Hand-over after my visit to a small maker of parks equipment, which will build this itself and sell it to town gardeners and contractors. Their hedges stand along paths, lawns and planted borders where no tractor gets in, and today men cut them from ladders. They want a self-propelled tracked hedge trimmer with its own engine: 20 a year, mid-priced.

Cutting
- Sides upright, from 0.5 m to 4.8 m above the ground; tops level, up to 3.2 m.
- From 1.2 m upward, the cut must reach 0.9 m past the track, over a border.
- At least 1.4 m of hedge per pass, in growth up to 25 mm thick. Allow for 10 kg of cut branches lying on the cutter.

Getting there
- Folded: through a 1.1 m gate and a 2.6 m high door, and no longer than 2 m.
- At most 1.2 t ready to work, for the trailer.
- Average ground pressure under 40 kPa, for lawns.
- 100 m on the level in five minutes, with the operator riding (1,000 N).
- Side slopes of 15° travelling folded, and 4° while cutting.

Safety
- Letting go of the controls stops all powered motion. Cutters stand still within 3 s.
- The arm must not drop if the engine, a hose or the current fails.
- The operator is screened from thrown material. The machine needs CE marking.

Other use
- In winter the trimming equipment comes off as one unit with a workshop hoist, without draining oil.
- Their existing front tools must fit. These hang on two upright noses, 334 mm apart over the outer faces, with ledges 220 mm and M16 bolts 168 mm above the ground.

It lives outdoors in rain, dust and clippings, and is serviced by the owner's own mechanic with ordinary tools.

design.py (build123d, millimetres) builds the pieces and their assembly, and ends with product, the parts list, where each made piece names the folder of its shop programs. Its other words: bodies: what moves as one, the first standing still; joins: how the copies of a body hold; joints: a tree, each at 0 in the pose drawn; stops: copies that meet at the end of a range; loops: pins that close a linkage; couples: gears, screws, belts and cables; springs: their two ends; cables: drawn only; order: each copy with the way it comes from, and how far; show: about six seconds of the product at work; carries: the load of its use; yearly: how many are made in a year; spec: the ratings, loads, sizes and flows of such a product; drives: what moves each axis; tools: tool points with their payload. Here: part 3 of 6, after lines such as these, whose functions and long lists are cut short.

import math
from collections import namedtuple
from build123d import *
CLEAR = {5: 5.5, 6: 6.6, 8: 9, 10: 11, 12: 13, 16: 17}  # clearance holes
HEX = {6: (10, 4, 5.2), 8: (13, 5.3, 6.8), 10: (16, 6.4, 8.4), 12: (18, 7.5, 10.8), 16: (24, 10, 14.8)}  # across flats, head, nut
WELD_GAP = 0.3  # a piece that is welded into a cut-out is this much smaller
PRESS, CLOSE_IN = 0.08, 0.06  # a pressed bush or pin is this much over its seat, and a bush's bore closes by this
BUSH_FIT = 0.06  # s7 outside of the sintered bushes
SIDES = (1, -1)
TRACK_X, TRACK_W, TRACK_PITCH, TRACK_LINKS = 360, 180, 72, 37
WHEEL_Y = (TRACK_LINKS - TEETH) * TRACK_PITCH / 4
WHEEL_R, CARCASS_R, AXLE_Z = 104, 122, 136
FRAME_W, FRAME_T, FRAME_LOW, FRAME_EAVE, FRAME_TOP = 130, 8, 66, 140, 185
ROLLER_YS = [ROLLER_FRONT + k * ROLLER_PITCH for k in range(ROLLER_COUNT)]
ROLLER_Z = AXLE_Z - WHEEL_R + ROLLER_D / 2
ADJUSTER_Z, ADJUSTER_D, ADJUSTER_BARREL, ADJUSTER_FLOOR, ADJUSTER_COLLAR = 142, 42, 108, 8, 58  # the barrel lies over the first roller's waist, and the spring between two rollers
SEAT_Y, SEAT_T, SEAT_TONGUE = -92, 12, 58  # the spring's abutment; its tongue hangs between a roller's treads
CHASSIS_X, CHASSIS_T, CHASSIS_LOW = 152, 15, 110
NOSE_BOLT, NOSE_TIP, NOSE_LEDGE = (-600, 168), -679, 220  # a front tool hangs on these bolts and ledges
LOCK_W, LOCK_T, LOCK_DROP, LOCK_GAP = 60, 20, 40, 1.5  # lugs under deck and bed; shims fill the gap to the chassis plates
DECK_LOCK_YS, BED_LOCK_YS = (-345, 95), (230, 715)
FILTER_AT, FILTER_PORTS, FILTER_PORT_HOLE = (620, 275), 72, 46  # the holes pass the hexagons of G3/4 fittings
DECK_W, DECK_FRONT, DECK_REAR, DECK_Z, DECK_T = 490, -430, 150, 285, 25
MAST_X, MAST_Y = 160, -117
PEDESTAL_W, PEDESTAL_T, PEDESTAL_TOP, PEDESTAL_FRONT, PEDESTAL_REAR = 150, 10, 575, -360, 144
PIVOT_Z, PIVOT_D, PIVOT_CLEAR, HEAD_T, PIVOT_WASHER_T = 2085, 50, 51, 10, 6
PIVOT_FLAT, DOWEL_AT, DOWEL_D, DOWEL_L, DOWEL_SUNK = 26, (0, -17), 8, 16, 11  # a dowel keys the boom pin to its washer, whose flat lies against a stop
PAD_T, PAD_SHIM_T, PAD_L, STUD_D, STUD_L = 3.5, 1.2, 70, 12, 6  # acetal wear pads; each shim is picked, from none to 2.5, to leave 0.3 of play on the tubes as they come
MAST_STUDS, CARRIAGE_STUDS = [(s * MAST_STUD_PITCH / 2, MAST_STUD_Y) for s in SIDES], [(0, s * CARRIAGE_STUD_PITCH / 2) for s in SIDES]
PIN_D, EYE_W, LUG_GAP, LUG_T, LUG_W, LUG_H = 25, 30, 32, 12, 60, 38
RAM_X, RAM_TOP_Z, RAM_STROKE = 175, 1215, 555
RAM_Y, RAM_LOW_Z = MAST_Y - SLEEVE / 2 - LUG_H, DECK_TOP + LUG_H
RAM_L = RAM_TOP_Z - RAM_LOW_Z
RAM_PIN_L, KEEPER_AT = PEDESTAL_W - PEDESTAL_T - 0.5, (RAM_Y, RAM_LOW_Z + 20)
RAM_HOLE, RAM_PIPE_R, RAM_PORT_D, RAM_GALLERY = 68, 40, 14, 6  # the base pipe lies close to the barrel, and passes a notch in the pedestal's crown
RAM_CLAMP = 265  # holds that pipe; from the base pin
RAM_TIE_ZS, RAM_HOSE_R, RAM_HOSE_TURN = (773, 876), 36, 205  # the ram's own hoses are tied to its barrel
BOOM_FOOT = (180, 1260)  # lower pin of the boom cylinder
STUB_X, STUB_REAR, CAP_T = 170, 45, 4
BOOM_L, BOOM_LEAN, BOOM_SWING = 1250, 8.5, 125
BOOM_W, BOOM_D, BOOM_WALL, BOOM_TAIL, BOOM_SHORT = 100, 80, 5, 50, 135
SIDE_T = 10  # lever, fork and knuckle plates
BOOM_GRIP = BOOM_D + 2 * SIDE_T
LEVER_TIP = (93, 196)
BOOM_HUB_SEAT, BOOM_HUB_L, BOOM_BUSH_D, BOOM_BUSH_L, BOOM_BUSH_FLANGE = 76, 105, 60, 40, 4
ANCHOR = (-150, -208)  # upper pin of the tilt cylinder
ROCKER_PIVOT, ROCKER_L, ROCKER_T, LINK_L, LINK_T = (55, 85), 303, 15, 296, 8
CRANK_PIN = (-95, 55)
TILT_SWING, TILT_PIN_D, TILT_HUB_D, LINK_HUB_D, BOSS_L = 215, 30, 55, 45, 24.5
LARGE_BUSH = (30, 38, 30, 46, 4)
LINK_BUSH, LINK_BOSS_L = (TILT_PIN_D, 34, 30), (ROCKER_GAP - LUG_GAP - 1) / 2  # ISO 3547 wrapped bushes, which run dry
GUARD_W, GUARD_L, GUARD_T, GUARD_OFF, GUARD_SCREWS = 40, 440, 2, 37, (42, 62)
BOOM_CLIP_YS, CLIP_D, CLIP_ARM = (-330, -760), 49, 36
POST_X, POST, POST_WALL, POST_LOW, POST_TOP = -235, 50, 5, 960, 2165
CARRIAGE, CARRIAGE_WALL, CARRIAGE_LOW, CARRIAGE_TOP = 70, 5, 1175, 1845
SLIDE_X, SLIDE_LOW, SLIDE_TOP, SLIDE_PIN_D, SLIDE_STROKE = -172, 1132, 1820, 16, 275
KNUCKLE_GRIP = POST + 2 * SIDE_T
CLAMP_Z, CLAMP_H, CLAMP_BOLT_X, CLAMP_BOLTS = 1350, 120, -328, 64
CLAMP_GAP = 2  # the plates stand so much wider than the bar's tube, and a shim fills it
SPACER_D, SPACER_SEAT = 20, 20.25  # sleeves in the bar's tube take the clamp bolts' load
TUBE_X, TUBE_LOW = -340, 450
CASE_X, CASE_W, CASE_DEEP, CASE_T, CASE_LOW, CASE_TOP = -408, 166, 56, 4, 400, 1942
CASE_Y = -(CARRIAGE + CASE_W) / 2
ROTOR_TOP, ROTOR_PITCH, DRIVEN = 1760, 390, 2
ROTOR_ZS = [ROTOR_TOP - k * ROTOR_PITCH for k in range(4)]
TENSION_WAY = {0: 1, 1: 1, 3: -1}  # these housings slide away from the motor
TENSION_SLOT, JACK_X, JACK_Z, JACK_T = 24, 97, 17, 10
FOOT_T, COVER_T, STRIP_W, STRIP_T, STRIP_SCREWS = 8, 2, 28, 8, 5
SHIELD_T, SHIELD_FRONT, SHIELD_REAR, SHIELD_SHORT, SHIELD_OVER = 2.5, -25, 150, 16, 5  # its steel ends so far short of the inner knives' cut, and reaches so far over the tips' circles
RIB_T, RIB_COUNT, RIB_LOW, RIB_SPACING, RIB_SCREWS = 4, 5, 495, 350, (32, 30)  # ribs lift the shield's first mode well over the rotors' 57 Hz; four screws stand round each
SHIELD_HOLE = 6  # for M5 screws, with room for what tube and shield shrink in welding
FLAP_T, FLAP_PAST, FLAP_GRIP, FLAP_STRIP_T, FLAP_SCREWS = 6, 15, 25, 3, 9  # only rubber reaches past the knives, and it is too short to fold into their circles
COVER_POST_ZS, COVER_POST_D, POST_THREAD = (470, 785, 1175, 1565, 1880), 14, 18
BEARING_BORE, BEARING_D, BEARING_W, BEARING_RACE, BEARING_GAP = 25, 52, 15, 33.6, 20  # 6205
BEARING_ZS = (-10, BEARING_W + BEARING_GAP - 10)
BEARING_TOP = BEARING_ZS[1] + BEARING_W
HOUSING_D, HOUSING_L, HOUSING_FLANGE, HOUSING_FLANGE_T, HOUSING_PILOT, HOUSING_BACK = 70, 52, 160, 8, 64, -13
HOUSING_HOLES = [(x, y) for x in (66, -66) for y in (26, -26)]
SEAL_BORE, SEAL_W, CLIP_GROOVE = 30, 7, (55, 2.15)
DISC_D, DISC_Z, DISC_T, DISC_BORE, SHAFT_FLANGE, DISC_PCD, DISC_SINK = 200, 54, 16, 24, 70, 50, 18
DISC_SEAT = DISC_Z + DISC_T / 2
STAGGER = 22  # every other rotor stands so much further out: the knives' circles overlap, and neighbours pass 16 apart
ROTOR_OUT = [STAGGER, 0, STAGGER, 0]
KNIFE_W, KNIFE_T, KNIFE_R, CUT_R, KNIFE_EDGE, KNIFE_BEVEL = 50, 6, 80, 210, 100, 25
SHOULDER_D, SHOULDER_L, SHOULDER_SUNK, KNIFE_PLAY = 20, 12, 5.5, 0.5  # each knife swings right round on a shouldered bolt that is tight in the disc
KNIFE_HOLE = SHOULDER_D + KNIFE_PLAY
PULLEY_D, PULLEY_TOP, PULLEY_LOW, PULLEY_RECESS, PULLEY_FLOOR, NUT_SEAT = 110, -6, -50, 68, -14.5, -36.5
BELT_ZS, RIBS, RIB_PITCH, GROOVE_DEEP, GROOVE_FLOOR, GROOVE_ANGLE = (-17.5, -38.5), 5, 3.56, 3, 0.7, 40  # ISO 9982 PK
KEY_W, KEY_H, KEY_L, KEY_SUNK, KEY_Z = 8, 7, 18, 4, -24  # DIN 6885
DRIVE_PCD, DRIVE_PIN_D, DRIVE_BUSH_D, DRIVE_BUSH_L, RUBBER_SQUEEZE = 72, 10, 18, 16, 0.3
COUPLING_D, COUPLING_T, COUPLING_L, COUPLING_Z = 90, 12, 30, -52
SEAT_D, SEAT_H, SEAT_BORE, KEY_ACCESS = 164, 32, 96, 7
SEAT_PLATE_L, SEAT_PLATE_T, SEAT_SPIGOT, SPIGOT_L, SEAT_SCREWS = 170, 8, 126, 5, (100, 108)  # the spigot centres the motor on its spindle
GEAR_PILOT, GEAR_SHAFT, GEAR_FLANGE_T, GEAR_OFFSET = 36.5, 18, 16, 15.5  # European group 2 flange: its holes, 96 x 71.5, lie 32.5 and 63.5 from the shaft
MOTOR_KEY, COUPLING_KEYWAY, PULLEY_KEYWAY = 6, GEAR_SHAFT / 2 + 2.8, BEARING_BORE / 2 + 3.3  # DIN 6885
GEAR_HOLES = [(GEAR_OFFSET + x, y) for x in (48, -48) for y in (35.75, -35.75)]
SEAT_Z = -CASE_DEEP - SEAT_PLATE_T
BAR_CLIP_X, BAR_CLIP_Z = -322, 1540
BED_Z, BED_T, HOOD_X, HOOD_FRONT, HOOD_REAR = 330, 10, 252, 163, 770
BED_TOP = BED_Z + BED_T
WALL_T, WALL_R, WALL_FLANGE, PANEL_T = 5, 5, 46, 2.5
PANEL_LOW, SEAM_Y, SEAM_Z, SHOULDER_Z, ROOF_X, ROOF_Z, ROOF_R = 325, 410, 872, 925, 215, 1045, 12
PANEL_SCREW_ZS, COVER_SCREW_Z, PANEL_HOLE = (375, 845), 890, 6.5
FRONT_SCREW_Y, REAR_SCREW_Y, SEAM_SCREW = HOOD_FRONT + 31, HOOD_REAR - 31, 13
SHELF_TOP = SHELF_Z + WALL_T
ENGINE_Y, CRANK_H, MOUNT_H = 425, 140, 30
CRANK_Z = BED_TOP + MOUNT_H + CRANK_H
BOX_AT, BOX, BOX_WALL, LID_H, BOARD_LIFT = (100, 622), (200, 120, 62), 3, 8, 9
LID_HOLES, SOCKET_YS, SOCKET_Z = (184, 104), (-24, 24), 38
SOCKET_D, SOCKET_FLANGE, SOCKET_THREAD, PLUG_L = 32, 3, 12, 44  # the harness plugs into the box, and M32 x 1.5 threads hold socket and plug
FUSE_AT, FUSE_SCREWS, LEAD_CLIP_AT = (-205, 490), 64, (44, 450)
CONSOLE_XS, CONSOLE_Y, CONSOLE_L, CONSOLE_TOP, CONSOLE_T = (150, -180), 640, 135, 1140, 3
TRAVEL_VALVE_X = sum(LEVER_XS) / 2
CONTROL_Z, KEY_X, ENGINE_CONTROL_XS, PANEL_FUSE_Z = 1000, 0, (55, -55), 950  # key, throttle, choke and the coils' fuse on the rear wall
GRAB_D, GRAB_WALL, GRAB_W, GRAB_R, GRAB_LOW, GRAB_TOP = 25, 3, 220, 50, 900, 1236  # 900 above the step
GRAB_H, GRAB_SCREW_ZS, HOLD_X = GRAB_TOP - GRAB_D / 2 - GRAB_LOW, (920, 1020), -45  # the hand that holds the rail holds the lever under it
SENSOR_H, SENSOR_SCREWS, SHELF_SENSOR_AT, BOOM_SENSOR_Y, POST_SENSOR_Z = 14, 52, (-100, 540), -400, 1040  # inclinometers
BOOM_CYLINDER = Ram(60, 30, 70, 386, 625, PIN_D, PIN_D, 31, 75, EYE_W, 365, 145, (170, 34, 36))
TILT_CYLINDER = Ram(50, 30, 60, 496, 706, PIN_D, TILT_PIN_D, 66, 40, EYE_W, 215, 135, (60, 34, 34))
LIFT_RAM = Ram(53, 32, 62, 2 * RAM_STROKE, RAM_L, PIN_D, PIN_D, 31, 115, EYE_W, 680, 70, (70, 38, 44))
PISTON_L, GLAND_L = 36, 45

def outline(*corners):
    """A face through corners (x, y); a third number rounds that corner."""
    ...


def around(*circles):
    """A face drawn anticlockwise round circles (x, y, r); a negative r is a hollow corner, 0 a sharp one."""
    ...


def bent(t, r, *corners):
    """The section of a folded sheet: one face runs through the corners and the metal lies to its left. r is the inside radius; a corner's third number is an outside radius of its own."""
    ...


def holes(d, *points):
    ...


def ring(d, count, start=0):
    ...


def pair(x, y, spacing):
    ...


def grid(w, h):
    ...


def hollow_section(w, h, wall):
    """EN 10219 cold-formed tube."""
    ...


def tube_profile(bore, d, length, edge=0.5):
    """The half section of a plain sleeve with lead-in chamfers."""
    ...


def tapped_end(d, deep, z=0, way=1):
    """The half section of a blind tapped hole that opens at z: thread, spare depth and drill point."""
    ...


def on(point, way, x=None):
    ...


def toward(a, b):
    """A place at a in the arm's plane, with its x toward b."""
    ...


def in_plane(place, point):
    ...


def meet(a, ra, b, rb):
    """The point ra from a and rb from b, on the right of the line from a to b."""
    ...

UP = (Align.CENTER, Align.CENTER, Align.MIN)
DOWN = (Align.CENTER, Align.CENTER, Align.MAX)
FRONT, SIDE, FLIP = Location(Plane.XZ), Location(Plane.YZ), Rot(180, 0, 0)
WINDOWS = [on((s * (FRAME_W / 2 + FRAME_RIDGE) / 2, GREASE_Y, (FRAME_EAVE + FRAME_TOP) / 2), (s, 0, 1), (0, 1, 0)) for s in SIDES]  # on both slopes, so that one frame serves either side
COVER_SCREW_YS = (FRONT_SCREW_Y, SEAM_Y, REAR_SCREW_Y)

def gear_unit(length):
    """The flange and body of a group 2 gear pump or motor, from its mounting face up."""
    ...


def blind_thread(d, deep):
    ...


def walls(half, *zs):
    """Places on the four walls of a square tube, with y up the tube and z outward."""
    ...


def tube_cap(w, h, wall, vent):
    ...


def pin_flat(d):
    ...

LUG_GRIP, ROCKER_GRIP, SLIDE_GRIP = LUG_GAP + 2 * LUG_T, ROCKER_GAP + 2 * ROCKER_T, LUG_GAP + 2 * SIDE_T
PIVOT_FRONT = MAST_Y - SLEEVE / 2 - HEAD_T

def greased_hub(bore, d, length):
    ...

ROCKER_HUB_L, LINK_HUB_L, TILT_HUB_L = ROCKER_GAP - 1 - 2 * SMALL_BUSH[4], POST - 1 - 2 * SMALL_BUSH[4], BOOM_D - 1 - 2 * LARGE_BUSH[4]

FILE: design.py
def make_tilt_hub():
    return greased_hub(LARGE_BUSH[1], TILT_HUB_D, TILT_HUB_L)


def make_pin_boss():
    with BuildPart() as boss:
        with BuildSketch(Plane.XZ):
            add(outline(*tube_profile(PIN_D, LINK_HUB_D, BOSS_L)))
        revolve(axis=Axis.Z)
    return boss.part


def make_boom_bush():
    a, b, end = (PIVOT_D + CLOSE_IN) / 2, (BOOM_BUSH_D + PRESS) / 2, BOOM_BUSH_FLANGE - BOOM_BUSH_L
    with BuildPart() as bush:
        with BuildSketch(Plane.XZ):
            add(outline((a, end + 0.5), (a + 0.5, end), (b - 0.5, end), (b, end + 1.5), (b, 0), (36, 0), (36, BOOM_BUSH_FLANGE), (a + 0.5, BOOM_BUSH_FLANGE), (a, BOOM_BUSH_FLANGE - 0.5)))
        revolve(axis=Axis.Z)
    return bush.part


def make_link_boss():
    with BuildPart() as boss:
        with BuildSketch(Plane.XZ):
            add(outline(*tube_profile(LINK_BUSH[1], LINK_HUB_D, LINK_BOSS_L)))
        revolve(axis=Axis.Z)
    return boss.part


def make_rocker():
    with BuildPart() as rocker:
        with BuildSketch():
            add(around((0, 0, 28), (105, -56, 36), (ROCKER_L, 0, 30), (106, 4, -30)))  # bowed round the tilt pin
            holes(PIN_D, (0, 0))
            holes(TILT_PIN_D, (ROCKER_L, 0))
        extrude(amount=ROCKER_T)
    return rocker.part


def make_link():
    with BuildPart() as link:
        with BuildSketch():
            add(around((0, 0, 33), (100, -60, -42), (LINK_L, 0, 31), (110, 10, 28)))  # bowed round the tilt hub
            holes(LINK_HUB_D + WELD_GAP, (0, 0), (LINK_L, 0))
        extrude(amount=LINK_T)
    return link.part


def make_knuckle_plate():
    post, low, eye = POST_X - TILT_AT[0], POST_LOW - TILT_AT[1], (SLIDE_X - TILT_AT[0], SLIDE_LOW - TILT_AT[1])
    with BuildPart() as plate:
        with BuildSketch():
            add(around((0, 0, 42), (-55, 150, -45), (*eye, 25), (post - 3, eye[1] + 15, 10), (post - 3, low + 12, 10), (CRANK_PIN[0] - 35, CRANK_PIN[1] - 2, 32)))
            holes(TILT_HUB_D + WELD_GAP, (0, 0))
            holes(PIN_D, CRANK_PIN)
            holes(SLIDE_PIN_D, eye)
        extrude(amount=SIDE_T)
    return plate.part


def make_rod_guard():
    neck, step = EYE_W / 2, GUARD_SCREWS[1] + 15
    with BuildPart() as guard:
        with BuildSketch(Plane.XZ):
            add(bent(GUARD_T, 2, (-step - GUARD_L, GUARD_OFF), (-step, GUARD_OFF), (-step, neck), (10 - GUARD_SCREWS[0], neck)))
        extrude(amount=GUARD_W / 2, both=True)
        with Locations(*[(-x, 0, neck) for x in GUARD_SCREWS]):
            Cylinder(CLEAR[6] / 2, GUARD_T, align=UP, mode=Mode.SUBTRACT)
    return guard.part


# Bought cylinders: the base pin is the z axis, the rod points along x

def cylinder_eye(pin_d, wide, neck):
    with BuildPart() as eye:
        with BuildSketch():
            Circle(pin_d)
            Rectangle(abs(neck), 1.6 * pin_d, align=(Align.MIN if neck > 0 else Align.MAX, Align.CENTER))
            holes(pin_d + 0.1, (0, 0))
        extrude(amount=wide / 2, both=True)
    return eye.part


def chamber(c):
    """Where a cylinder's barrel ends, and where its piston stands when closed."""
    front = c.closed - c.neck - 4
    return front, front - GLAND_L - c.stroke - PISTON_L


def make_barrel(c):
    (front, rear), base = chamber(c), c.base
    with BuildPart() as barrel:
        with BuildSketch():
            add(outline((base, 0), (base, c.tube / 2, 3), (front - 12, c.tube / 2), (front - 12, c.tube / 2 - 1.5), (front, c.tube / 2 - 1.5), (front, c.rod / 2 + 0.05),
                        (front - GLAND_L, c.rod / 2 + 0.05), (front - GLAND_L, c.bore / 2), (rear, c.bore / 2), (rear, 0)))
        revolve(axis=Axis.X)
        add(cylinder_eye(c.pin, EYE_W, base))
    return barrel.part


def make_rod(c):
    rear = chamber(c)[1]
    with BuildPart() as rod:
        with BuildSketch():
            add(outline((rear, 0), (rear, c.bore / 2 - 0.05), (rear + PISTON_L, c.bore / 2 - 0.05), (rear + PISTON_L, c.rod / 2), (c.closed - c.neck, c.rod / 2), (c.closed - c.neck, 0)))
        revolve(axis=Axis.X)
    return rod.part


def make_rod_eye(c):
    with BuildPart() as eye:
        add(cylinder_eye(c.tip, c.wide, -c.neck))
        if c is BOOM_CYLINDER:
            with Locations(*[(-x, 0, c.wide / 2) for x in GUARD_SCREWS]):
                Cylinder(3, 14, align=DOWN, mode=Mode.SUBTRACT)
    return eye.part


def holding_valve(c, *ports):
    """A valve block on the barrel's side, with a steel pipe to each port."""
    r = c.tube / 2
    with BuildPart() as valve:
        with Locations(Rot(c.turn, 0, 0)):
            with Locations((c.valve, r + c.block[1] / 2, 0)):
                Box(*c.block)
            for x in ports:
                with Locations(on((x, r, 0), (0, 1, 0))):
                    Cylinder(10, 28, align=UP)
                with Locations(on(((x + c.valve) / 2, r + 18, 0), (1, 0, 0))):
                    Cylinder(5, abs(x - c.valve))
    return valve.part


def make_holding_valve(c):
    front, rear = chamber(c)
    return holding_valve(c, rear + 14, front - GLAND_L)


RAM_TUBE, RAM_BORE, RAM_ROD, RAM_NECK = LIFT_RAM.tube, LIFT_RAM.bore, LIFT_RAM.rod, LIFT_RAM.neck
STAGE_D, STAGE_BORE, RAM_BASE, RAM_LAP = 48, 38, 45, 30
RAM_STOP = RAM_BASE + RAM_LAP + RAM_STROKE
RAM_PORTS = (RAM_BASE - 4, RAM_STOP + 1)  # one under the closed piston, one past the end of its travel


def make_ram_barrel():
    front = RAM_L - RAM_NECK - 12
    with BuildPart() as barrel:
        with BuildSketch():
            add(outline((31, 0), (31, RAM_TUBE / 2, 3), (front, RAM_TUBE / 2, 3), (front, STAGE_D / 2 + 0.05), (RAM_STOP, STAGE_D / 2 + 0.05), (RAM_STOP, RAM_BORE / 2), (RAM_BASE, RAM_BORE / 2), (RAM_BASE, 0)))
        revolve(axis=Axis.X)
        add(cylinder_eye(PIN_D, EYE_W, 31))
        for x, reach in zip(RAM_PORTS, (0, STAGE_D / 2 - 1)):  # oil galleries from the ports
            with Locations(Rot(LIFT_RAM.turn, 0, 0) * on((x, reach, 0), (0, 1, 0))):
                Cylinder(RAM_GALLERY / 2, RAM_TUBE, align=UP, mode=Mode.SUBTRACT)
        with Locations(on((RAM_BASE, 0, 0), (1, 0, 0))):
            Cylinder(RAM_GALLERY, 8, align=DOWN, mode=Mode.SUBTRACT)
    return barrel.part


def make_ram_stage():  # oil passes through its floor to the second piston; the drillings to the inner annulus are left off
    front, floor = RAM_L - RAM_NECK - 4, RAM_BASE + 8
    stop = floor + RAM_LAP + RAM_STROKE
    with BuildPart() as stage:
        with BuildSketch():
            add(outline((RAM_BASE, 6), (RAM_BASE, RAM_BORE / 2 - 0.05), (RAM_BASE + RAM_LAP, RAM_BORE / 2 - 0.05), (RAM_BASE + RAM_LAP, STAGE_D / 2), (front, STAGE_D / 2), (front, RAM_ROD / 2 + 0.05),
                        (stop, RAM_ROD / 2 + 0.05), (stop, STAGE_BORE / 2), (floor, STAGE_BORE / 2), (floor, 6)))
        revolve(axis=Axis.X)
    return stage.part


def make_ram_rod():
    floor = RAM_BASE + 8
    with BuildPart() as rod:
        with BuildSketch():
            add(outline((floor, 0), (floor, STAGE_BORE / 2 - 0.05), (floor + RAM_LAP, STAGE_BORE / 2 - 0.05), (floor + RAM_LAP, RAM_ROD / 2), (RAM_L - RAM_NECK, RAM_ROD / 2), (RAM_L - RAM_NECK, 0)))
        revolve(axis=Axis.X)
    return rod.part


def make_ram_eye():
    return cylinder_eye(PIN_D, EYE_W, -RAM_NECK)


def make_ram_valve():  # the holding valve sits on the gland's port, and a pipe runs down from it to the base port
    c, r, (base, gland) = LIFT_RAM, RAM_TUBE / 2, RAM_PORTS
    with BuildPart() as valve:
        with Locations(Rot(c.turn, 0, 0)):
            with Locations((c.valve, r + c.block[1] / 2, 0)):
                Box(*c.block)
            with Locations((gland, r, 0)):
                with Locations((-RAM_PORT_D / 2, 0, 0)):
                    Box(c.valve - gland, 2 * (RAM_PIPE_R - r), 2 * RAM_PORT_D, align=(Align.MIN, Align.MIN, Align.CENTER))  # its foot
            with Locations(on((base, r, 0), (0, 1, 0))):
                Cylinder(RAM_PORT_D / 2, RAM_PIPE_R - r + RAM_PORT_D / 2, align=UP)
            with Locations(on((base, RAM_PIPE_R, 0), (1, 0, 0))):
                Cylinder(5, gland - base, align=UP)
            with Locations((RAM_CLAMP, r, 0)):
                Box(24, 2 * (RAM_PIPE_R - r), 24, align=(Align.CENTER, Align.MIN, Align.CENTER))  # pipe clamp
            with Locations(*[on((x, r, 0), (0, 1, 0)) for x in RAM_PORTS]):
                Cylinder(RAM_GALLERY / 2, 3, align=UP, mode=Mode.SUBTRACT)
    return valve.part


# Post and carriage

def make_post():
    with BuildPart() as post:
        with BuildSketch():
            hollow_section(POST, POST, POST_WALL)
        extrude(amount=POST_TOP - POST_LOW)
        with Locations(*[on((-POST / 2, 0, POST_SENSOR_Z - POST_LOW + s * SENSOR_SCREWS / 2), (1, 0, 0)) for s in SIDES]):
            Cylinder(2.5, POST_WALL, align=UP, mode=Mode.SUBTRACT)
    return post.part


def make_post_cap():
    return tube_cap(POST, POST, POST_WALL, 5)


CARRIAGE_L = CARRIAGE_TOP - CARRIAGE_LOW
CARRIAGE_PAD_ZS = (PAD_L / 2, CARRIAGE_L - PAD_L / 2)


def make_carriage():
    with BuildPart() as sleeve:
        with BuildSketch():
            hollow_section(CARRIAGE, CARRIAGE, CARRIAGE_WALL)
        extrude(amount=CARRIAGE_L)
        with Locations(*walls(CARRIAGE / 2, *CARRIAGE_PAD_ZS)):
            with Locations(*CARRIAGE_STUDS):
                Cylinder(STUD_D / 2, CARRIAGE_WALL, align=DOWN, mode=Mode.SUBTRACT)
    return sleeve.part


def make_slide_lug():
    foot = POST_X + CARRIAGE / 2 - SLIDE_X
    with BuildPart() as lug:
        with BuildSketch():
            add(around((0, 0, 18), (foot, 20, 0), (foot, -24, 0)))
            holes(SLIDE_PIN_D, (0, 0))
        extrude(amount=SIDE_T)
    return lug.part


def make_clamp_plate():
    reach = POST_X + 22 - CLAMP_BOLT_X
    with BuildPart() as plate:
        with BuildSketch():
            add(outline((-19, -CLAMP_H / 2, 12), (reach, -CLAMP_H / 2, 12), (reach, CLAMP_H / 2, 12), (-19, CLAMP_H / 2, 12)))
            holes(CLEAR[12], *[(0, s * CLAMP_BOLTS / 2) for s in SIDES])
        extrude(amount=SIDE_T)
    return plate.part


def make_clamp_packer():
    with BuildPart() as packer:
        with BuildSketch():
            RectangleRounded(40, CLAMP_H - 8, 8)
        extrude(amount=CLAMP_GAP)
    return packer.part


def make_clamp_shim():
    with BuildPart() as shim:
        with BuildSketch():
            RectangleRounded(30, CLAMP_H, 8)
            holes(CLEAR[12], *[(0, s * CLAMP_BOLTS / 2) for s in SIDES])
        extrude(amount=CLAMP_GAP)
    return shim.part


# Knife bar

STRIP_ZS = [CASE_LOW + 60 + k * (CASE_TOP - CASE_LOW - 120) / (STRIP_SCREWS - 1) for k in range(STRIP_SCREWS)]
STRIP_DEEP = 20  # of the edge strip's screws, behind the case's face
COVER_POSTS = [(z, 0) for z in COVER_POST_ZS]
RIB_ZS = [RIB_LOW + k * RIB_SPACING for k in range(RIB_COUNT)]
SHIELD_SCREWS = [(y, z + dz) for z in RIB_ZS for y, dz in grid(*RIB_SCREWS)]


def make_bar_case():
    half = CASE_W / 2
    with BuildPart() as case:
        with BuildSketch(Plane.YZ.offset(CASE_LOW)):
            add(bent(CASE_T, CASE_T, (half, -CASE_DEEP), (half, 0), (-half, 0), (-half, -CASE_DEEP)))
        extrude(amount=CASE_TOP - CASE_LOW)
        with BuildSketch():  # spindle seats
            for k, z in enumerate(ROTOR_ZS):
                for d, at in [(HOUSING_PILOT + 0.3, (0, 0)), *[(CLEAR[8], p) for p in HOUSING_HOLES]]:
                    with Locations((z + at[0], at[1])):
                        SlotCenterToCenter(TENSION_SLOT, d) if k in TENSION_WAY else Circle(d / 2)
        extrude(amount=-CASE_T, mode=Mode.SUBTRACT)
        with Locations(*[on((z, -half, -STRIP_DEEP), (0, 1, 0)) for z in STRIP_ZS]):
            Cylinder(CLEAR[6] / 2, CASE_T, align=UP, mode=Mode.SUBTRACT)
    return case.part


def make_bar_tube():
    with BuildPart() as tube:
        with BuildSketch():
            hollow_section(CARRIAGE, CARRIAGE, CARRIAGE_WALL)
        extrude(amount=CASE_TOP - TUBE_LOW)
        with Locations(*[on((CLAMP_BOLT_X - TUBE_X, 0, CLAMP_Z - TUBE_LOW + s * CLAMP_BOLTS / 2), (0, 1, 0)) for s in SIDES]):
            Cylinder(SPACER_SEAT / 2, CARRIAGE, mode=Mode.SUBTRACT)
        with Locations(on((BAR_CLIP_X - TUBE_X, CARRIAGE / 2, BAR_CLIP_Z - TUBE_LOW), (0, -1, 0))):
            Cylinder(2.5, CARRIAGE_WALL, align=UP, mode=Mode.SUBTRACT)
        with Locations(*[on((-CARRIAGE / 2, y, z - TUBE_LOW), (1, 0, 0)) for y, z in SHIELD_SCREWS]):
            Cylinder(2.5, CARRIAGE_WALL, align=UP, mode=Mode.SUBTRACT)
    return tube.part


def make_clamp_sleeve():
    with BuildPart() as sleeve:
        with BuildSketch():
            Circle(SPACER_D / 2)
            holes(CLEAR[12], (0, 0))
        extrude(amount=CARRIAGE / 2, both=True)
    return sleeve.part


def make_bar_top():
    face, back, half = CASE_X - TUBE_X, CASE_X + CASE_DEEP - TUBE_X, CARRIAGE / 2
    with BuildPart() as top:
        with BuildSketch():
            add(outline((face, -half - CASE_W, 8), (back, -half - CASE_W), (back, -half), (half, -half, 8), (half, half, 8), (-half, half, 8), (-half, -half), (face, -half, 8)))
        extrude(amount=CAP_T)
    return top.part


def make_bar_foot():
    with BuildPart() as foot:
        with BuildSketch():
            add(outline((-4, -135, 25), (135, -165, 60), (135, -20, 60), (CASE_DEEP + 15, CASE_W / 2 + 2, 10), (-4, CASE_W / 2 + 2, 5)))
            holes(10, (CASE_DEEP / 2, 0))  # drain
        extrude(amount=FOOT_T)
    return foot.part


SHIELD_LOW, SHIELD_TOP = ROTOR_ZS[-1] - CUT_R - SHIELD_OVER, ROTOR_ZS[0] + CUT_R + SHIELD_OVER
SHIELD_X, INNER_CUT = TUBE_X - CARRIAGE / 2, CASE_X - DISC_Z - DISC_T - KNIFE_T
SHIELD_EDGE, FLAP_EDGE = INNER_CUT + SHIELD_SHORT, INNER_CUT - STAGGER - FLAP_PAST
FLAP_HOLES = [(SHIELD_EDGE + FLAP_GRIP / 2, SHIELD_LOW + 20 + k * (SHIELD_TOP - SHIELD_LOW - 40) / (FLAP_SCREWS - 1)) for k in range(FLAP_SCREWS)]


def make_bar_shield():  # stands between the knives and the operator, screwed to the bar's tube
    with BuildPart() as shield:
        with BuildSketch(Plane.XY.offset(SHIELD_LOW)):
            add(bent(SHIELD_T, 4, (SHIELD_X, SHIELD_FRONT), (SHIELD_X, SHIELD_REAR), (SHIELD_EDGE, SHIELD_REAR)))
        extrude(amount=SHIELD_TOP - SHIELD_LOW)
        with BuildSketch(Plane.YZ.offset(SHIELD_X)):
            with Locations(*SHIELD_SCREWS):
                Circle(SHIELD_HOLE / 2)
        extrude(amount=-SHIELD_T, mode=Mode.SUBTRACT)
        with BuildSketch(Plane.XZ.offset(-SHIELD_REAR)):
            with Locations(*FLAP_HOLES):
                Circle(CLEAR[6] / 2)
        extrude(amount=SHIELD_T, mode=Mode.SUBTRACT)
    return shield.part


def make_shield_rib():  # from the shield's inside corner
    long, high = SHIELD_REAR - SHIELD_T - SHIELD_FRONT - 2, SHIELD_X - SHIELD_T - SHIELD_EDGE - 4
    with BuildPart() as rib:
        with BuildSketch():
            add(outline((0, -6), (-6, 0), (-high, 0), (-high, -15, 10), (-24, -long, 10), (0, -long)))
        extrude(amount=RIB_T)
    return rib.part


def flap_blank(edge, t):
    with BuildPart() as blank:
        with BuildSketch():
            add(outline(*[(x, z, 5) for x, z in ((edge, SHIELD_LOW), (SHIELD_EDGE + FLAP_GRIP, SHIELD_LOW), (SHIELD_EDGE + FLAP_GRIP, SHIELD_TOP), (edge, SHIELD_TOP))]))
            holes(CLEAR[6], *FLAP_HOLES)
        extrude(amount=t)
    return blank.part


def make_shield_flap():  # gives way to stubs and to the hedge in reverse
    return flap_blank(FLAP_EDGE, FLAP_T)


def make_flap_strip():
    return flap_blank(SHIELD_EDGE, FLAP_STRIP_T)


def make_cover_post():
    r, length = COVER_POST_D / 2, CASE_DEEP - CASE_T
    with BuildPart() as post:
        with BuildSketch(Plane.XZ):
            add(outline((0, 0), (r - 0.5, 0), (r, 0.5), (r, length - 0.5), (r - 0.5, length), *tapped_end(8, POST_THREAD, length, -1)))
        revolve(axis=Axis.Z)
    return post.part

def make_jack_lug():
    with BuildPart() as lug:
        with BuildSketch():
            add(around((0, 0, 11), (-16, -JACK_Z, 0), (16, -JACK_Z, 0)))
            holes(8, (0, 0))
        extrude(amount=JACK_T)
    return lug.part


def belt_cover(low, top):
    """Each cover stops at the motor's seat plate, and its lip runs on to meet the other's."""
    lip, back = -CASE_W / 2 - 2 - COVER_T, -CASE_DEEP - COVER_T
    with BuildPart() as cover:
        with BuildSketch(Plane.YZ.offset(low)):
            add(bent(COVER_T, 2, (lip, -STRIP_W - 4), (lip, back), (CASE_W / 2 - 1, back)))
        extrude(amount=top - low)
        with Locations((ROTOR_ZS[DRIVEN], 0, back)):
            Box(SEAT_PLATE_L + 4, 2 * CASE_W, 6, align=UP, mode=Mode.SUBTRACT)
        with BuildSketch(Plane.XY.offset(back)):
            with Locations(*[p for p in COVER_POSTS if low < p[0] < top]):
                Circle(CLEAR[8] / 2)
        extrude(amount=COVER_T, mode=Mode.SUBTRACT)
    return cover.part


def make_belt_cover():
    return belt_cover(ROTOR_ZS[DRIVEN] + 0.5, CASE_TOP)


def make_lower_belt_cover():
    return belt_cover(CASE_LOW + 1, ROTOR_ZS[DRIVEN] - 0.5)


def make_seat_plate():  # bridges the case over the belts, and is welded on a plug that stands in the spindle's seat
    with BuildPart() as plate:
        with BuildSketch():
            RectangleRounded(CASE_W - 2, SEAT_PLATE_L, 5)
            holes(SEAT_SPIGOT, (0, 0))
            for y, x in HOUSING_HOLES:  # a driver's way to the housing's screws
                add(around((0.7 * x, 0.7 * y, 9), (x, y, 9)), mode=Mode.SUBTRACT)
            holes(8, *grid(*SEAT_SCREWS))
        extrude(amount=SEAT_PLATE_T)
    return plate.part


def make_edge_strip():
    with BuildPart() as strip:
        with BuildSketch():
            add(outline((CASE_LOW + 1, 2, 4), (CASE_TOP, 2, 4), (CASE_TOP, STRIP_W + 2, 4), (CASE_LOW + 1, STRIP_W + 2, 4)))
            holes(CLEAR[6], *[(z, STRIP_DEEP) for z in STRIP_ZS])
        extrude(amount=STRIP_T)
    return strip.part


def make_spindle_housing():  # seats for two 6205, a DIN 472 circlip and a DIN 3760 seal
    r, clip, groove = BEARING_D / 2, CLIP_GROOVE[0] / 2, BEARING_TOP + CLIP_GROOVE[1]
    with BuildPart() as housing:
        with BuildSketch(Plane.XZ):
            add(outline((22, HOUSING_BACK), (HOUSING_PILOT / 2 - 0.5, HOUSING_BACK), (HOUSING_PILOT / 2, HOUSING_BACK + 0.5), (HOUSING_PILOT / 2, 0), (HOUSING_FLANGE / 2, 0),
                        (HOUSING_FLANGE / 2, HOUSING_FLANGE_T - 1), (HOUSING_FLANGE / 2 - 1, HOUSING_FLANGE_T), (HOUSING_D / 2, HOUSING_FLANGE_T), (HOUSING_D / 2, HOUSING_L - 2), (HOUSING_D / 2 - 2, HOUSING_L),
                        (r + 0.5, HOUSING_L), (r, HOUSING_L - 1), (r, groove), (clip, groove), (clip, BEARING_TOP), (r, BEARING_TOP), (r, BEARING_ZS[0]), (22, BEARING_ZS[0])))
        revolve(axis=Axis.Z)
        with Locations(*HOUSING_HOLES):
            Cylinder(4, HOUSING_FLANGE_T, align=UP, mode=Mode.SUBTRACT)
    return housing.part


def spindle(out):
    r, flange, neck, seat = BEARING_BORE / 2, SHAFT_FLANGE / 2, HOUSING_L + 1 + out, DISC_SEAT + out
    with BuildPart() as shaft:
        with BuildSketch(Plane.XZ):
            add(outline((0, PULLEY_LOW), (9, PULLEY_LOW), (10, PULLEY_LOW + 1), (10, NUT_SEAT - 1), (9, NUT_SEAT - 1), (9, NUT_SEAT + 2), (r - 0.5, NUT_SEAT + 2), (r, NUT_SEAT + 2.5), (r, BEARING_TOP),
                        (SEAL_BORE / 2 - 0.5, BEARING_TOP), (SEAL_BORE / 2, BEARING_TOP + 1.5), (SEAL_BORE / 2, neck), (flange, neck), (flange, seat - 0.5), (flange - 0.5, seat), (0, seat)))
        revolve(axis=Axis.Z)
        with BuildSketch(Plane.YZ.offset(r - KEY_SUNK)):
            with Locations((0, KEY_Z)):
                SlotOverall(KEY_L, KEY_W, rotation=90)
        extrude(amount=KEY_H, mode=Mode.SUBTRACT)
        with Locations(*[(x, y, seat) for x, y in ring(DISC_PCD, 4, 45)]):
            Cylinder(4, seat - neck, align=DOWN, mode=Mode.SUBTRACT)
    return shaft.part


def make_spindle():
    return spindle(0)


def make_long_spindle():
    return spindle(STAGGER)


def race_spacer(length):
    with BuildPart() as spacer:
        with BuildSketch(Plane.XZ):
            add(outline(*tube_profile(BEARING_BORE + 0.2, 32, length)))
        revolve(axis=Axis.Z)
    return spacer.part


def make_inner_spacer():
    return race_spacer(BEARING_GAP)


def make_pulley_spacer():
    return race_spacer(BEARING_ZS[0] - PULLEY_FLOOR)


def make_outer_spacer():
    with BuildPart() as spacer:
        with BuildSketch(Plane.XZ):
            add(outline(*tube_profile(45, BEARING_D - 0.2, BEARING_GAP)))
        revolve(axis=Axis.Z)
    return spacer.part


def rib_flank(deep):
    """Half the width of a belt groove at that depth."""
    return GROOVE_FLOOR / 2 + (GROOVE_DEEP - deep) * math.tan(math.radians(GROOVE_ANGLE / 2))


GROOVE_MOUTH = 2 * rib_flank(0)
RIB_OFFSETS = [(k - (RIBS - 1) / 2) * RIB_PITCH for k in range(RIBS)]


def ribs(z, deep):
    r = PULLEY_D / 2
    return [p for c in RIB_OFFSETS for p in ((r, z + c - rib_flank(0)), (r - deep, z + c - rib_flank(deep)), (r - deep, z + c + rib_flank(deep)), (r, z + c + rib_flank(0)))]


def make_pulley():
    r, bore = PULLEY_D / 2, BEARING_BORE / 2
    with BuildPart() as pulley:
        with BuildSketch(Plane.XZ):
            add(outline((bore, NUT_SEAT), (22, NUT_SEAT), (22, PULLEY_LOW), (r - 0.5, PULLEY_LOW), (r, PULLEY_LOW + 0.5), *ribs(BELT_ZS[1], GROOVE_DEEP), *ribs(BELT_ZS[0], GROOVE_DEEP),
                        (r, PULLEY_TOP - 0.5), (r - 0.5, PULLEY_TOP), (PULLEY_RECESS / 2, PULLEY_TOP), (PULLEY_RECESS / 2, PULLEY_FLOOR), (bore + 0.5, PULLEY_FLOOR), (bore, PULLEY_FLOOR - 0.5)))
        revolve(axis=Axis.Z)
        with BuildSketch():
            Rectangle(PULLEY_KEYWAY, KEY_W, align=(Align.MIN, Align.CENTER))
        extrude(amount=PULLEY_LOW, mode=Mode.SUBTRACT)
        with Locations(*[(x, y, PULLEY_LOW) for x, y in ring(DRIVE_PCD, 3, 60)]):
            Cylinder(DRIVE_BUSH_D / 2, DRIVE_BUSH_L + 2, align=UP, mode=Mode.SUBTRACT)
    return pulley.part


def make_belt():
    r, half = PULLEY_D / 2, RIBS * RIB_PITCH / 2
    section = outline((r, -half), *ribs(0, 2.4), (r, half), (r + 2.2, half), (r + 2.2, -half))
    with BuildPart() as belt:
        for s in SIDES:
            centre = (s * ROTOR_PITCH / 2, 0, 0)
            with BuildSketch(Plane(centre, (0, -s, 0), (-s, 0, 0))) as run:
                add(section)
            extrude(amount=ROTOR_PITCH, dir=(-s, 0, 0))
            revolve(run.sketch, Axis(centre, (0, 0, 1)), 180)
    return belt.part


def make_knife_disc():  # it is balanced with its spindle and a pair of knives that match within 2 g
    r, top = DISC_D / 2, DISC_Z + DISC_T
    with BuildPart() as disc:
        with BuildSketch(Plane.XZ):
            seat = SHAFT_FLANGE / 2 + 0.05
            add(outline((DISC_BORE / 2, DISC_SEAT), (seat, DISC_SEAT), (seat, DISC_Z + 0.5), (seat + 0.5, DISC_Z), (r - 8, DISC_Z), (r, DISC_Z + 5), (r, top - 5), (r - 8, top), (DISC_BORE / 2, top)))
        revolve(axis=Axis.Z)
        with Locations(*[(x, y, top) for x, y in ring(DISC_PCD, 4, 45)]):
            CounterSinkHole(CLEAR[8] / 2, DISC_SINK / 2, DISC_T, 90)
        with Locations(*[(x, y, top) for x, y in ring(2 * KNIFE_R, 2)]):
            CounterBoreHole(CLEAR[12] / 2, SHOULDER_D / 2, SHOULDER_SUNK, DISC_T)
    return disc.part


KNIFE_TIP = math.floor(math.sqrt(CUT_R**2 - (KNIFE_W / 2) ** 2)) - KNIFE_R


def make_knife():
    half, rise = KNIFE_W / 2, KNIFE_T / math.tan(math.radians(KNIFE_BEVEL))
    with BuildPart() as knife:
        with BuildSketch():
            add(around((0, 0, half), (KNIFE_TIP, -half, 0), (KNIFE_TIP, half, 0)))
            holes(KNIFE_HOLE, (0, 0))
        extrude(amount=KNIFE_T)
        with BuildSketch(Plane.YZ.offset(KNIFE_TIP - KNIFE_EDGE)):  # both edges are ground
            for s in SIDES:
                add(outline((s * half, 0), (s * half, KNIFE_T), (s * (half - rise), KNIFE_T)))
        extrude(amount=KNIFE_EDGE, mode=Mode.SUBTRACT)
    return knife.part


def make_knife_bolt():  # from the foot of its shoulder
    with BuildPart() as bolt:
        with BuildSketch(Plane.XZ):
            add(outline((0, -26), (6, -26), (6, 0), (SHOULDER_D / 2 - 0.02, 0), (SHOULDER_D / 2 - 0.02, SHOULDER_L), (17, SHOULDER_L), (17, SHOULDER_L + 6, 4), (0, SHOULDER_L + 6)))
        revolve(axis=Axis.Z)
        with BuildSketch(Plane.XY.offset(SHOULDER_L + 6)):
            RegularPolygon(5, 6, major_radius=False)
        extrude(amount=-7, mode=Mode.SUBTRACT)
    return bolt.part


SET_SCREW = Rot(0, 0, 160) * on((0, 0, (COUPLING_T + COUPLING_L) / 2), (1, 0, 0))


def make_motor_seat():
    r, spigot, pilot = SEAT_D / 2, SEAT_SPIGOT / 2 - 0.1, GEAR_PILOT / 2
    with BuildPart() as seat:
        with BuildSketch(Plane.XZ):
            add(outline((SEAT_BORE / 2, -SPIGOT_L), (spigot - 1, -SPIGOT_L), (spigot, 1 - SPIGOT_L), (spigot, 0), (r, 0), (r, SEAT_H - 2), (r - 2, SEAT_H), (pilot + 0.5, SEAT_H), (pilot, SEAT_H - 0.5),
                        (pilot, SEAT_H - 10), (22, SEAT_H - 10), (22, 3), (SEAT_BORE / 2, 3)))
        revolve(axis=Axis.Z)
        with Locations(*grid(*SEAT_SCREWS)):
            Cylinder(CLEAR[8] / 2, SEAT_H, align=UP, mode=Mode.SUBTRACT)
        with Locations(*[Location((x, y, SEAT_H), (180, 0, 0)) for x, y in GEAR_HOLES]):
            add(blind_thread(8, 18), mode=Mode.SUBTRACT)
        with Locations(Location((0, 0, SEAT_Z - COUPLING_Z), (0, 0, 90)) * SET_SCREW):
            Cylinder(KEY_ACCESS / 2, r, align=UP, mode=Mode.SUBTRACT)  # a hex key's way to the coupling's set screw
    return seat.part


def make_coupling_hub():
    bore = GEAR_SHAFT / 2
    with BuildPart() as hub:
        with BuildSketch(Plane.XZ):
            add(outline((bore, 0), (COUPLING_D / 2 - 1, 0), (COUPLING_D / 2, 1), (COUPLING_D / 2, COUPLING_T), (19, COUPLING_T), (19, COUPLING_L - 1), (18, COUPLING_L), (bore + 0.5, COUPLING_L), (bore, COUPLING_L - 0.5)))
        revolve(axis=Axis.Z)
        with BuildSketch():
            Rectangle(COUPLING_KEYWAY, MOTOR_KEY, align=(Align.MIN, Align.CENTER))
        extrude(amount=COUPLING_L, mode=Mode.SUBTRACT)
        with Locations(*ring(DRIVE_PCD, 3, 60)):
            Cylinder(DRIVE_PIN_D / 2, COUPLING_T, align=UP, mode=Mode.SUBTRACT)
        with Locations(SET_SCREW):
            Cylinder(3, 20, align=UP, mode=Mode.SUBTRACT)
    return hub.part


def make_cutter_motor():
    with BuildPart() as motor:
        add(gear_unit(80))
        with Locations((0, 0, -5)):
            Cylinder(GEAR_SHAFT / 2 + 0.05, 55, align=UP, mode=Mode.SUBTRACT)
        with Locations(*[on((GEAR_OFFSET, 0, 48), (0, s, 0)) for s in SIDES]):
            with Locations((0, 0, 30)):
                Cylinder(17, 28, align=UP)  # port flanges
        with Locations(on((GEAR_OFFSET, 42, 52), (0, 1, 0), (1, 0, 0))):
            Box(52, 44, 16, align=UP)  # cross-line relief and anti-cavitation valves, with both hose ports
        with Locations((GEAR_OFFSET, 0, 80)):
            Cylinder(10, 16, align=UP)  # drain
    return motor.part


def make_motor_shaft():  # with its DIN 6885 key
    with BuildPart() as shaft:
        with Locations((0, 0, -40)):
            Cylinder(GEAR_SHAFT / 2, 89.9, align=UP)
        with Locations((GEAR_SHAFT / 2 - 0.5, 0, -27)):
            Box(MOTOR_KEY, MOTOR_KEY, 22)
    return shaft.part


# Standard parts

def make_hex_bolt(d, length):
    flats, head, _ = HEX[d]
    with BuildPart() as bolt:
        with BuildSketch():
            RegularPolygon(flats / 2, 6, major_radius=False)
        extrude(amount=head)
        Cylinder(d / 2, length, align=DOWN)
    return bolt.part


def make_socket_screw(d, length, head, high, edge):
    with BuildPart() as screw:
        Cylinder(head / 2, high, align=UP)
        fillet(screw.edges().group_by(Axis.Z)[-1], edge)
        Cylinder(d / 2, length, align=DOWN)
        with BuildSketch(Plane.XY.offset(high)):
            RegularPolygon(0.33 * d, 6, major_radius=False)
        extrude(amount=-0.55 * high, mode=Mode.SUBTRACT)
    return screw.part


def make_cap_screw(d, length):
    return make_socket_screw(d, length, {4: 7, 6: 10, 8: 13, 10: 16}[d], d, d / 10)


def make_button_screw(d, length):
    return make_socket_screw(d, length, {3: 5.7, 5: 9.5, 6: 10.5, 8: 14}[d], 0.55 * d, 0.45 * d)


def make_countersunk_screw(d, length):
    r = 1.12 * d
    with BuildPart() as screw:
        with BuildSketch(Plane.XZ):
            add(outline((0, -length), (d / 2, -length), (d / 2, d / 2 - r), (r, 0), (0, 0)))
        revolve(axis=Axis.Z)
        with BuildSketch():
            RegularPolygon(0.31 * d, 6, major_radius=False)
        extrude(amount=-0.4 * d, mode=Mode.SUBTRACT)
    return screw.part


def make_nut(d, flats, high, collar=0):
    with BuildPart() as nut:
        with BuildSketch():
            RegularPolygon(flats / 2, 6, major_radius=False)
        extrude(amount=high)
        Cylinder(0.47 * flats, high + collar, align=UP)
        Cylinder(d / 2, high + collar, align=UP, mode=Mode.SUBTRACT)
    return nut.part


def make_lock_nut(d):
    return make_nut(d, HEX[d][0], HEX[d][2], 0.3 * d)


def make_ring(bore, d, high):
    with BuildPart() as washer:
        with BuildSketch():
            Circle(d / 2)
            holes(bore, (0, 0))
        extrude(amount=high)
    return washer.part


def make_disc_spring(bore, d, t, high):
    with BuildPart() as spring:
        with BuildSketch(Plane.XZ):
            add(outline((d / 2, 0), (d / 2, t), (bore / 2, high), (bore / 2, high - t)))
        revolve(axis=Axis.Z)
    return spring.part


def make_set_screw(d, length):
    with BuildPart() as screw:
        Cylinder(d / 2, length, align=DOWN)
        chamfer(screw.edges().group_by(Axis.Z)[0], d / 10)
    return screw.part


def make_dowel(d, length):
    with BuildPart() as dowel:
        Cylinder(d / 2, length, align=UP)
        chamfer(dowel.edges().filter_by(GeomType.CIRCLE), d / 16)
    return dowel.part


def make_grooved_pin(d, length):
    with BuildPart() as grooved:
        Cylinder(d / 2, length, align=UP)
        Cylinder((d + PRESS) / 2, COUPLING_T, align=UP)  # the ridges as they sit in the hole
        chamfer(grooved.edges().group_by(Axis.Z)[0] + grooved.edges().group_by(Axis.Z)[-1], d / 10)
    return grooved.part


def make_flanged_bush(bore, d, length, flange, t):
    r = (d + BUSH_FIT) / 2
    with BuildPart() as bush:
        with BuildSketch(Plane.XZ):
            add(outline((bore / 2, t - length), (r - 0.6, t - length), (r, t - length + 0.6), (r, 0), (flange / 2, 0), (flange / 2, t), (bore / 2, t)))
        revolve(axis=Axis.Z)
    return bush.part


def make_circlip():
    with BuildPart() as clip:
        with BuildSketch():
            Circle(CLIP_GROOVE[0] / 2)
            holes(46.4, (0, -0.4))
            with Locations((0, -25)):
                Rectangle(7.6, 12, mode=Mode.SUBTRACT)
        extrude(amount=2)
    return clip.part


def make_key():
    with BuildPart() as key:
        with BuildSketch():
            SlotOverall(KEY_L, KEY_W)
        extrude(amount=KEY_H)
    return key.part


def make_nipple():
    with BuildPart() as nipple:
        with BuildSketch():
            RegularPolygon(3.5, 6, major_radius=False)
        extrude(amount=3)
        with BuildSketch(Plane.XZ):
            add(outline((0, -5.5), (3, -5.5), (3, 3), (2.2, 5), (3.25, 8), (2, 10.5), (0, 10.5)))
        revolve(axis=Axis.Z)
    return nipple.part


def make_wing_screw():
    with BuildPart() as screw:
        Cone(5.5, 4.5, 6.5, align=UP)
        with BuildSketch(Plane.XZ):
            add(around((0, 3, 2), (8.7, 8.7, 4.3), (0, 8, -2), (-8.7, 8.7, 4.3)))
        extrude(amount=1.2, both=True)
        Cylinder(2.5, 10, align=DOWN)
    return screw.part


def make_ram_tie():  # round the lift ram and its two hoses
    hoses = [(RAM_HOSE_R, s * 5, 5) for s in (-1, 1)]
    with BuildPart() as tie:
        with BuildSketch():
            add(around(*[(x, y, r + 1.5) for x, y, r in ((0, 0, RAM_TUBE / 2), *hoses)]))
            add(around((0, 0, RAM_TUBE / 2), *hoses), mode=Mode.SUBTRACT)
        extrude(amount=3.8, both=True)
    return tie.part


def make_p_clip(d, reach, t):
    with BuildPart() as clip:
        with BuildSketch(Plane.XZ):
            with Locations((reach, d / 2 + t)):
                Circle(d / 2 + t)
            add(outline((-7, 0), (reach, 0), (reach, t), (-7, t)))
            holes(d, (reach, d / 2 + t))
        extrude(amount=6, both=True)
        Cylinder(CLEAR[5] / 2, t, align=UP, mode=Mode.SUBTRACT)
    return clip.part


# Places. The arm works in the plane y = 0; in its frames x is to the right, y up and z to the front.
BOOM = FRONT * Location((MAST_X, PIVOT_Z, 0), (0, 0, -BOOM_LEAN))
FORK = BOOM * Pos(0, -BOOM_L, 0)
LEVER_AT, ANCHOR_AT = in_plane(BOOM, LEVER_TIP), in_plane(BOOM, ANCHOR)
TILT_AT, ROCKER_AT = in_plane(FORK, (0, 0)), in_plane(FORK, ROCKER_PIVOT)
KNUCKLE = FRONT * Pos(*TILT_AT, 0)
CRANK_AT = in_plane(KNUCKLE, CRANK_PIN)
APEX_AT = meet(ROCKER_AT, ROCKER_L, CRANK_AT, LINK_L)
ROCKER, LINK = toward(ROCKER_AT, APEX_AT), toward(CRANK_AT, APEX_AT)
BOOM_RAM, TILT_RAM, SLIDE_RAM = toward(BOOM_FOOT, LEVER_AT), toward(ANCHOR_AT, APEX_AT), toward((SLIDE_X, SLIDE_TOP), (SLIDE_X, SLIDE_LOW))
BOOM_OUT, TILT_OUT = math.dist(BOOM_FOOT, LEVER_AT) - BOOM_CYLINDER.closed, math.dist(ANCHOR_AT, APEX_AT) - TILT_CYLINDER.closed
BOOM_EYE, TILT_EYE = BOOM_RAM * Pos(BOOM_CYLINDER.closed + BOOM_OUT, 0, 0), TILT_RAM * Pos(TILT_CYLINDER.closed + TILT_OUT, 0, 0)
RAM = on((RAM_X, RAM_Y, RAM_LOW_Z), (1, 0, 0), (0, 0, 1))
RAM_TIES = [Location((RAM_X, RAM_Y, z), (0, 0, RAM_HOSE_TURN)) for z in RAM_TIE_ZS]
KEEPER = on((MAST_X - PEDESTAL_W / 2, *KEEPER_AT), (-1, 0, 0))
BALLAST_AT = Pos(MAST_X + PEDESTAL_W / 2, 0, 0) * SIDE
HEAD = Pos(MAST_X, PIVOT_FRONT + HEAD_T, PIVOT_Z) * FRONT
BAR = on((CASE_X, CASE_Y, 0), (-1, 0, 0), (0, 0, 1))
ROTORS = [BAR * Pos(z, 0, 0) for z in ROTOR_ZS]
SEAT, COUPLING = ROTORS[DRIVEN] * Pos(0, 0, SEAT_Z) * FLIP * Rot(0, 0, -90), ROTORS[DRIVEN] * Pos(0, 0, COUPLING_Z) * FLIP
MOTOR, MOTOR_BODY = SEAT * Pos(0, 0, SEAT_H), SEAT * Pos(GEAR_OFFSET, 0, SEAT_H)
JACKS = [ROTORS[k] * on((-way * JACK_X, 0, JACK_Z), (-way, 0, 0), (0, -way, 0)) for k, way in TENSION_WAY.items()]
STRIP_SEATS = [BAR * on((z, -CASE_W / 2 - STRIP_T, -STRIP_DEEP), (0, -1, 0)) for z in STRIP_ZS]
FLAP = Pos(0, SHIELD_REAR + FLAP_T, 0) * FRONT
DISCS = [at * Pos(0, 0, out) for at, out in zip(ROTORS, ROTOR_OUT)]
KNIVES = [disc * Rot(0, 0, a) * Pos(KNIFE_R, 0, DISC_Z + DISC_T) for disc in DISCS for a in (0, 180)]
DRIVES = [on((s * (TRACK_X - FRAME_W / 2), WHEEL_Y, AXLE_Z), (s, 0, 0), (0, 1, 0)) for s in SIDES]
IDLERS = [Pos(s * TRACK_X, -WHEEL_Y, AXLE_Z) * SIDE for s in SIDES]
ROLLERS = [Pos(s * TRACK_X, y, ROLLER_Z) * SIDE for s in SIDES for y in ROLLER_YS]
ADJUSTERS = [Pos(s * TRACK_X, SEAT_Y, ADJUSTER_Z) * FRONT for s in SIDES]
GREASE_COVERS = [Pos(s * TRACK_X, 0, 0) * at for s in SIDES for at in WINDOWS]
NOSE_BOLTS = [Pos(x, *NOSE_BOLT) * SIDE for x in (CHASSIS_X + CHASSIS_T, -CHASSIS_X)]
BELL = on((0, ENGINE_Y, CRANK_Z), (0, -1, 0), (0, 0, 1))
CONTROL_BOX, FUSES = Pos(*BOX_AT, SHELF_TOP), Pos(*FUSE_AT, BED_TOP) * Rot(0, 0, 90)
SOCKETS = [CONTROL_BOX * on((-BOX[0] / 2, y, SOCKET_Z), (-1, 0, 0), (0, 0, 1)) for y in SOCKET_YS]
PLUGS = [at * Pos(0, 0, SOCKET_FLANGE + 2) for at in SOCKETS]
LEAD_CLIP = Pos(LEAD_CLIP_AT[0], HOOD_FRONT + WALL_T, LEAD_CLIP_AT[1]) * FRONT * FLIP
FILTER = Pos(CHASSIS_X + CHASSIS_T, *FILTER_AT) * SIDE
TRAVEL_VALVE = Pos(TRAVEL_VALVE_X, CONSOLE_Y, CONSOLE_TOP - CONSOLE_T)
LEVER_Z = CONSOLE_TOP - CONSOLE_T - 16
LOCKS = [(s, y, z - LOCK_DROP) for ys, z in ((DECK_LOCK_YS, DECK_Z), (BED_LOCK_YS, BED_Z)) for s in SIDES for y in ys]
PANEL_SCREWS = [(y, z) for y in (FRONT_SCREW_Y, SEAM_Y - SEAM_SCREW, SEAM_Y + SEAM_SCREW, REAR_SCREW_Y) for z in PANEL_SCREW_ZS] + [(y, COVER_SCREW_Z) for y in COVER_SCREW_YS]
SERVICE_SCREWS = [(y, z) for y, z in PANEL_SCREWS if y > SEAM_Y and z in PANEL_SCREW_ZS]  # the right rear panel comes off by hand, for the dipstick and the air cleaner
HOOD_SCREWS = [on((s * (HOOD_X + PANEL_T), *p), (s, 0, 0)) for s in SIDES for p in PANEL_SCREWS if s > 0 or p not in SERVICE_SCREWS]
GRAB = Pos(0, HOOD_REAR + GRAB_D / 2, GRAB_LOW)
GRAB_SCREWS, HOLD = [Pos(x, HOOD_REAR, z) * FRONT for z in GRAB_SCREW_ZS for x, _ in pair(0, z, GRAB_W)], GRAB * Pos(HOLD_X, 0, GRAB_H)
SENSORS = [Pos(*SHELF_SENSOR_AT, SHELF_TOP), BOOM * on((-BOOM_W / 2, BOOM_SENSOR_Y, 0), (-1, 0, 0), (0, 1, 0)), on((POST_X - POST / 2, 0, POST_SENSOR_Z), (-1, 0, 0), (0, 0, 1))]
CLIPS = [BOOM * Pos(-CLIP_ARM, y, -BOOM_D / 2) * FLIP for y in BOOM_CLIP_YS] + [Pos(BAR_CLIP_X, CARRIAGE / 2, BAR_CLIP_Z) * FRONT * FLIP]


def arm(point):
    return FRONT * Pos(*point, 0)


def both(place, gap, t):
    """Two plates t thick, one each side of a gap."""
    return [place * Pos(0, 0, gap / 2), place * Pos(0, 0, -gap / 2 - t)]


def ends(place, length):
    """The two ends of a hub, each facing out."""
    return [place * Pos(0, 0, length / 2), place * Pos(0, 0, -length / 2) * FLIP]


def pinned(place, grip):
    """A pin that goes in against the place's z: its head's seat and its far end."""
    return place * Pos(0, 0, grip / 2) * FLIP, place * Pos(0, 0, -grip / 2) * FLIP


def panel(x, z=CONTROL_Z):
    return on((x, HOOD_REAR, z), (0, 1, 0), (1, 0, 0))


def console(at):
    return Pos(*at, CONSOLE_TOP)


WALL_UNITS = [panel(x) for x in (KEY_X, *ENGINE_CONTROL_XS)] + [panel(KEY_X, PANEL_FUSE_Z)]
LUG_PINS = [pinned(at, LUG_GRIP) for at in (RAM * Pos(RAM_L, 0, 0), arm(BOOM_FOOT) * FLIP, arm(ANCHOR_AT))]
LEVER_PIN, TILT_PIN, CRANK_PIN_AT = pinned(arm(LEVER_AT) * FLIP, BOOM_GRIP), pinned(KNUCKLE, BOOM_GRIP), pinned(arm(CRANK_AT), KNUCKLE_GRIP)
ROCKER_PINS = [pinned(arm(at), ROCKER_GRIP) for at in (ROCKER_AT, APEX_AT)]
SLIDE_PINS = [pinned(arm((SLIDE_X, z)), grip) for z, grip in ((SLIDE_LOW, KNUCKLE_GRIP), (SLIDE_TOP, SLIDE_GRIP))]
ARM_PINS = (*LUG_PINS, LEVER_PIN, TILT_PIN, CRANK_PIN_AT, *ROCKER_PINS)
PIN_ENDS = [end for _, end in ARM_PINS]
PIN_SIZES = (PIN_D, PIN_D, PIN_D, TILT_PIN_D, PIN_D, PIN_D, TILT_PIN_D)
PIN_FLATS = [head * FLIP * Pos(pin_flat(d), 0, 0) for (head, _), d in zip(ARM_PINS[1:], PIN_SIZES)] + [HEAD * Rot(0, 0, 180) * Pos(PIVOT_FLAT, 0, HEAD_T)]
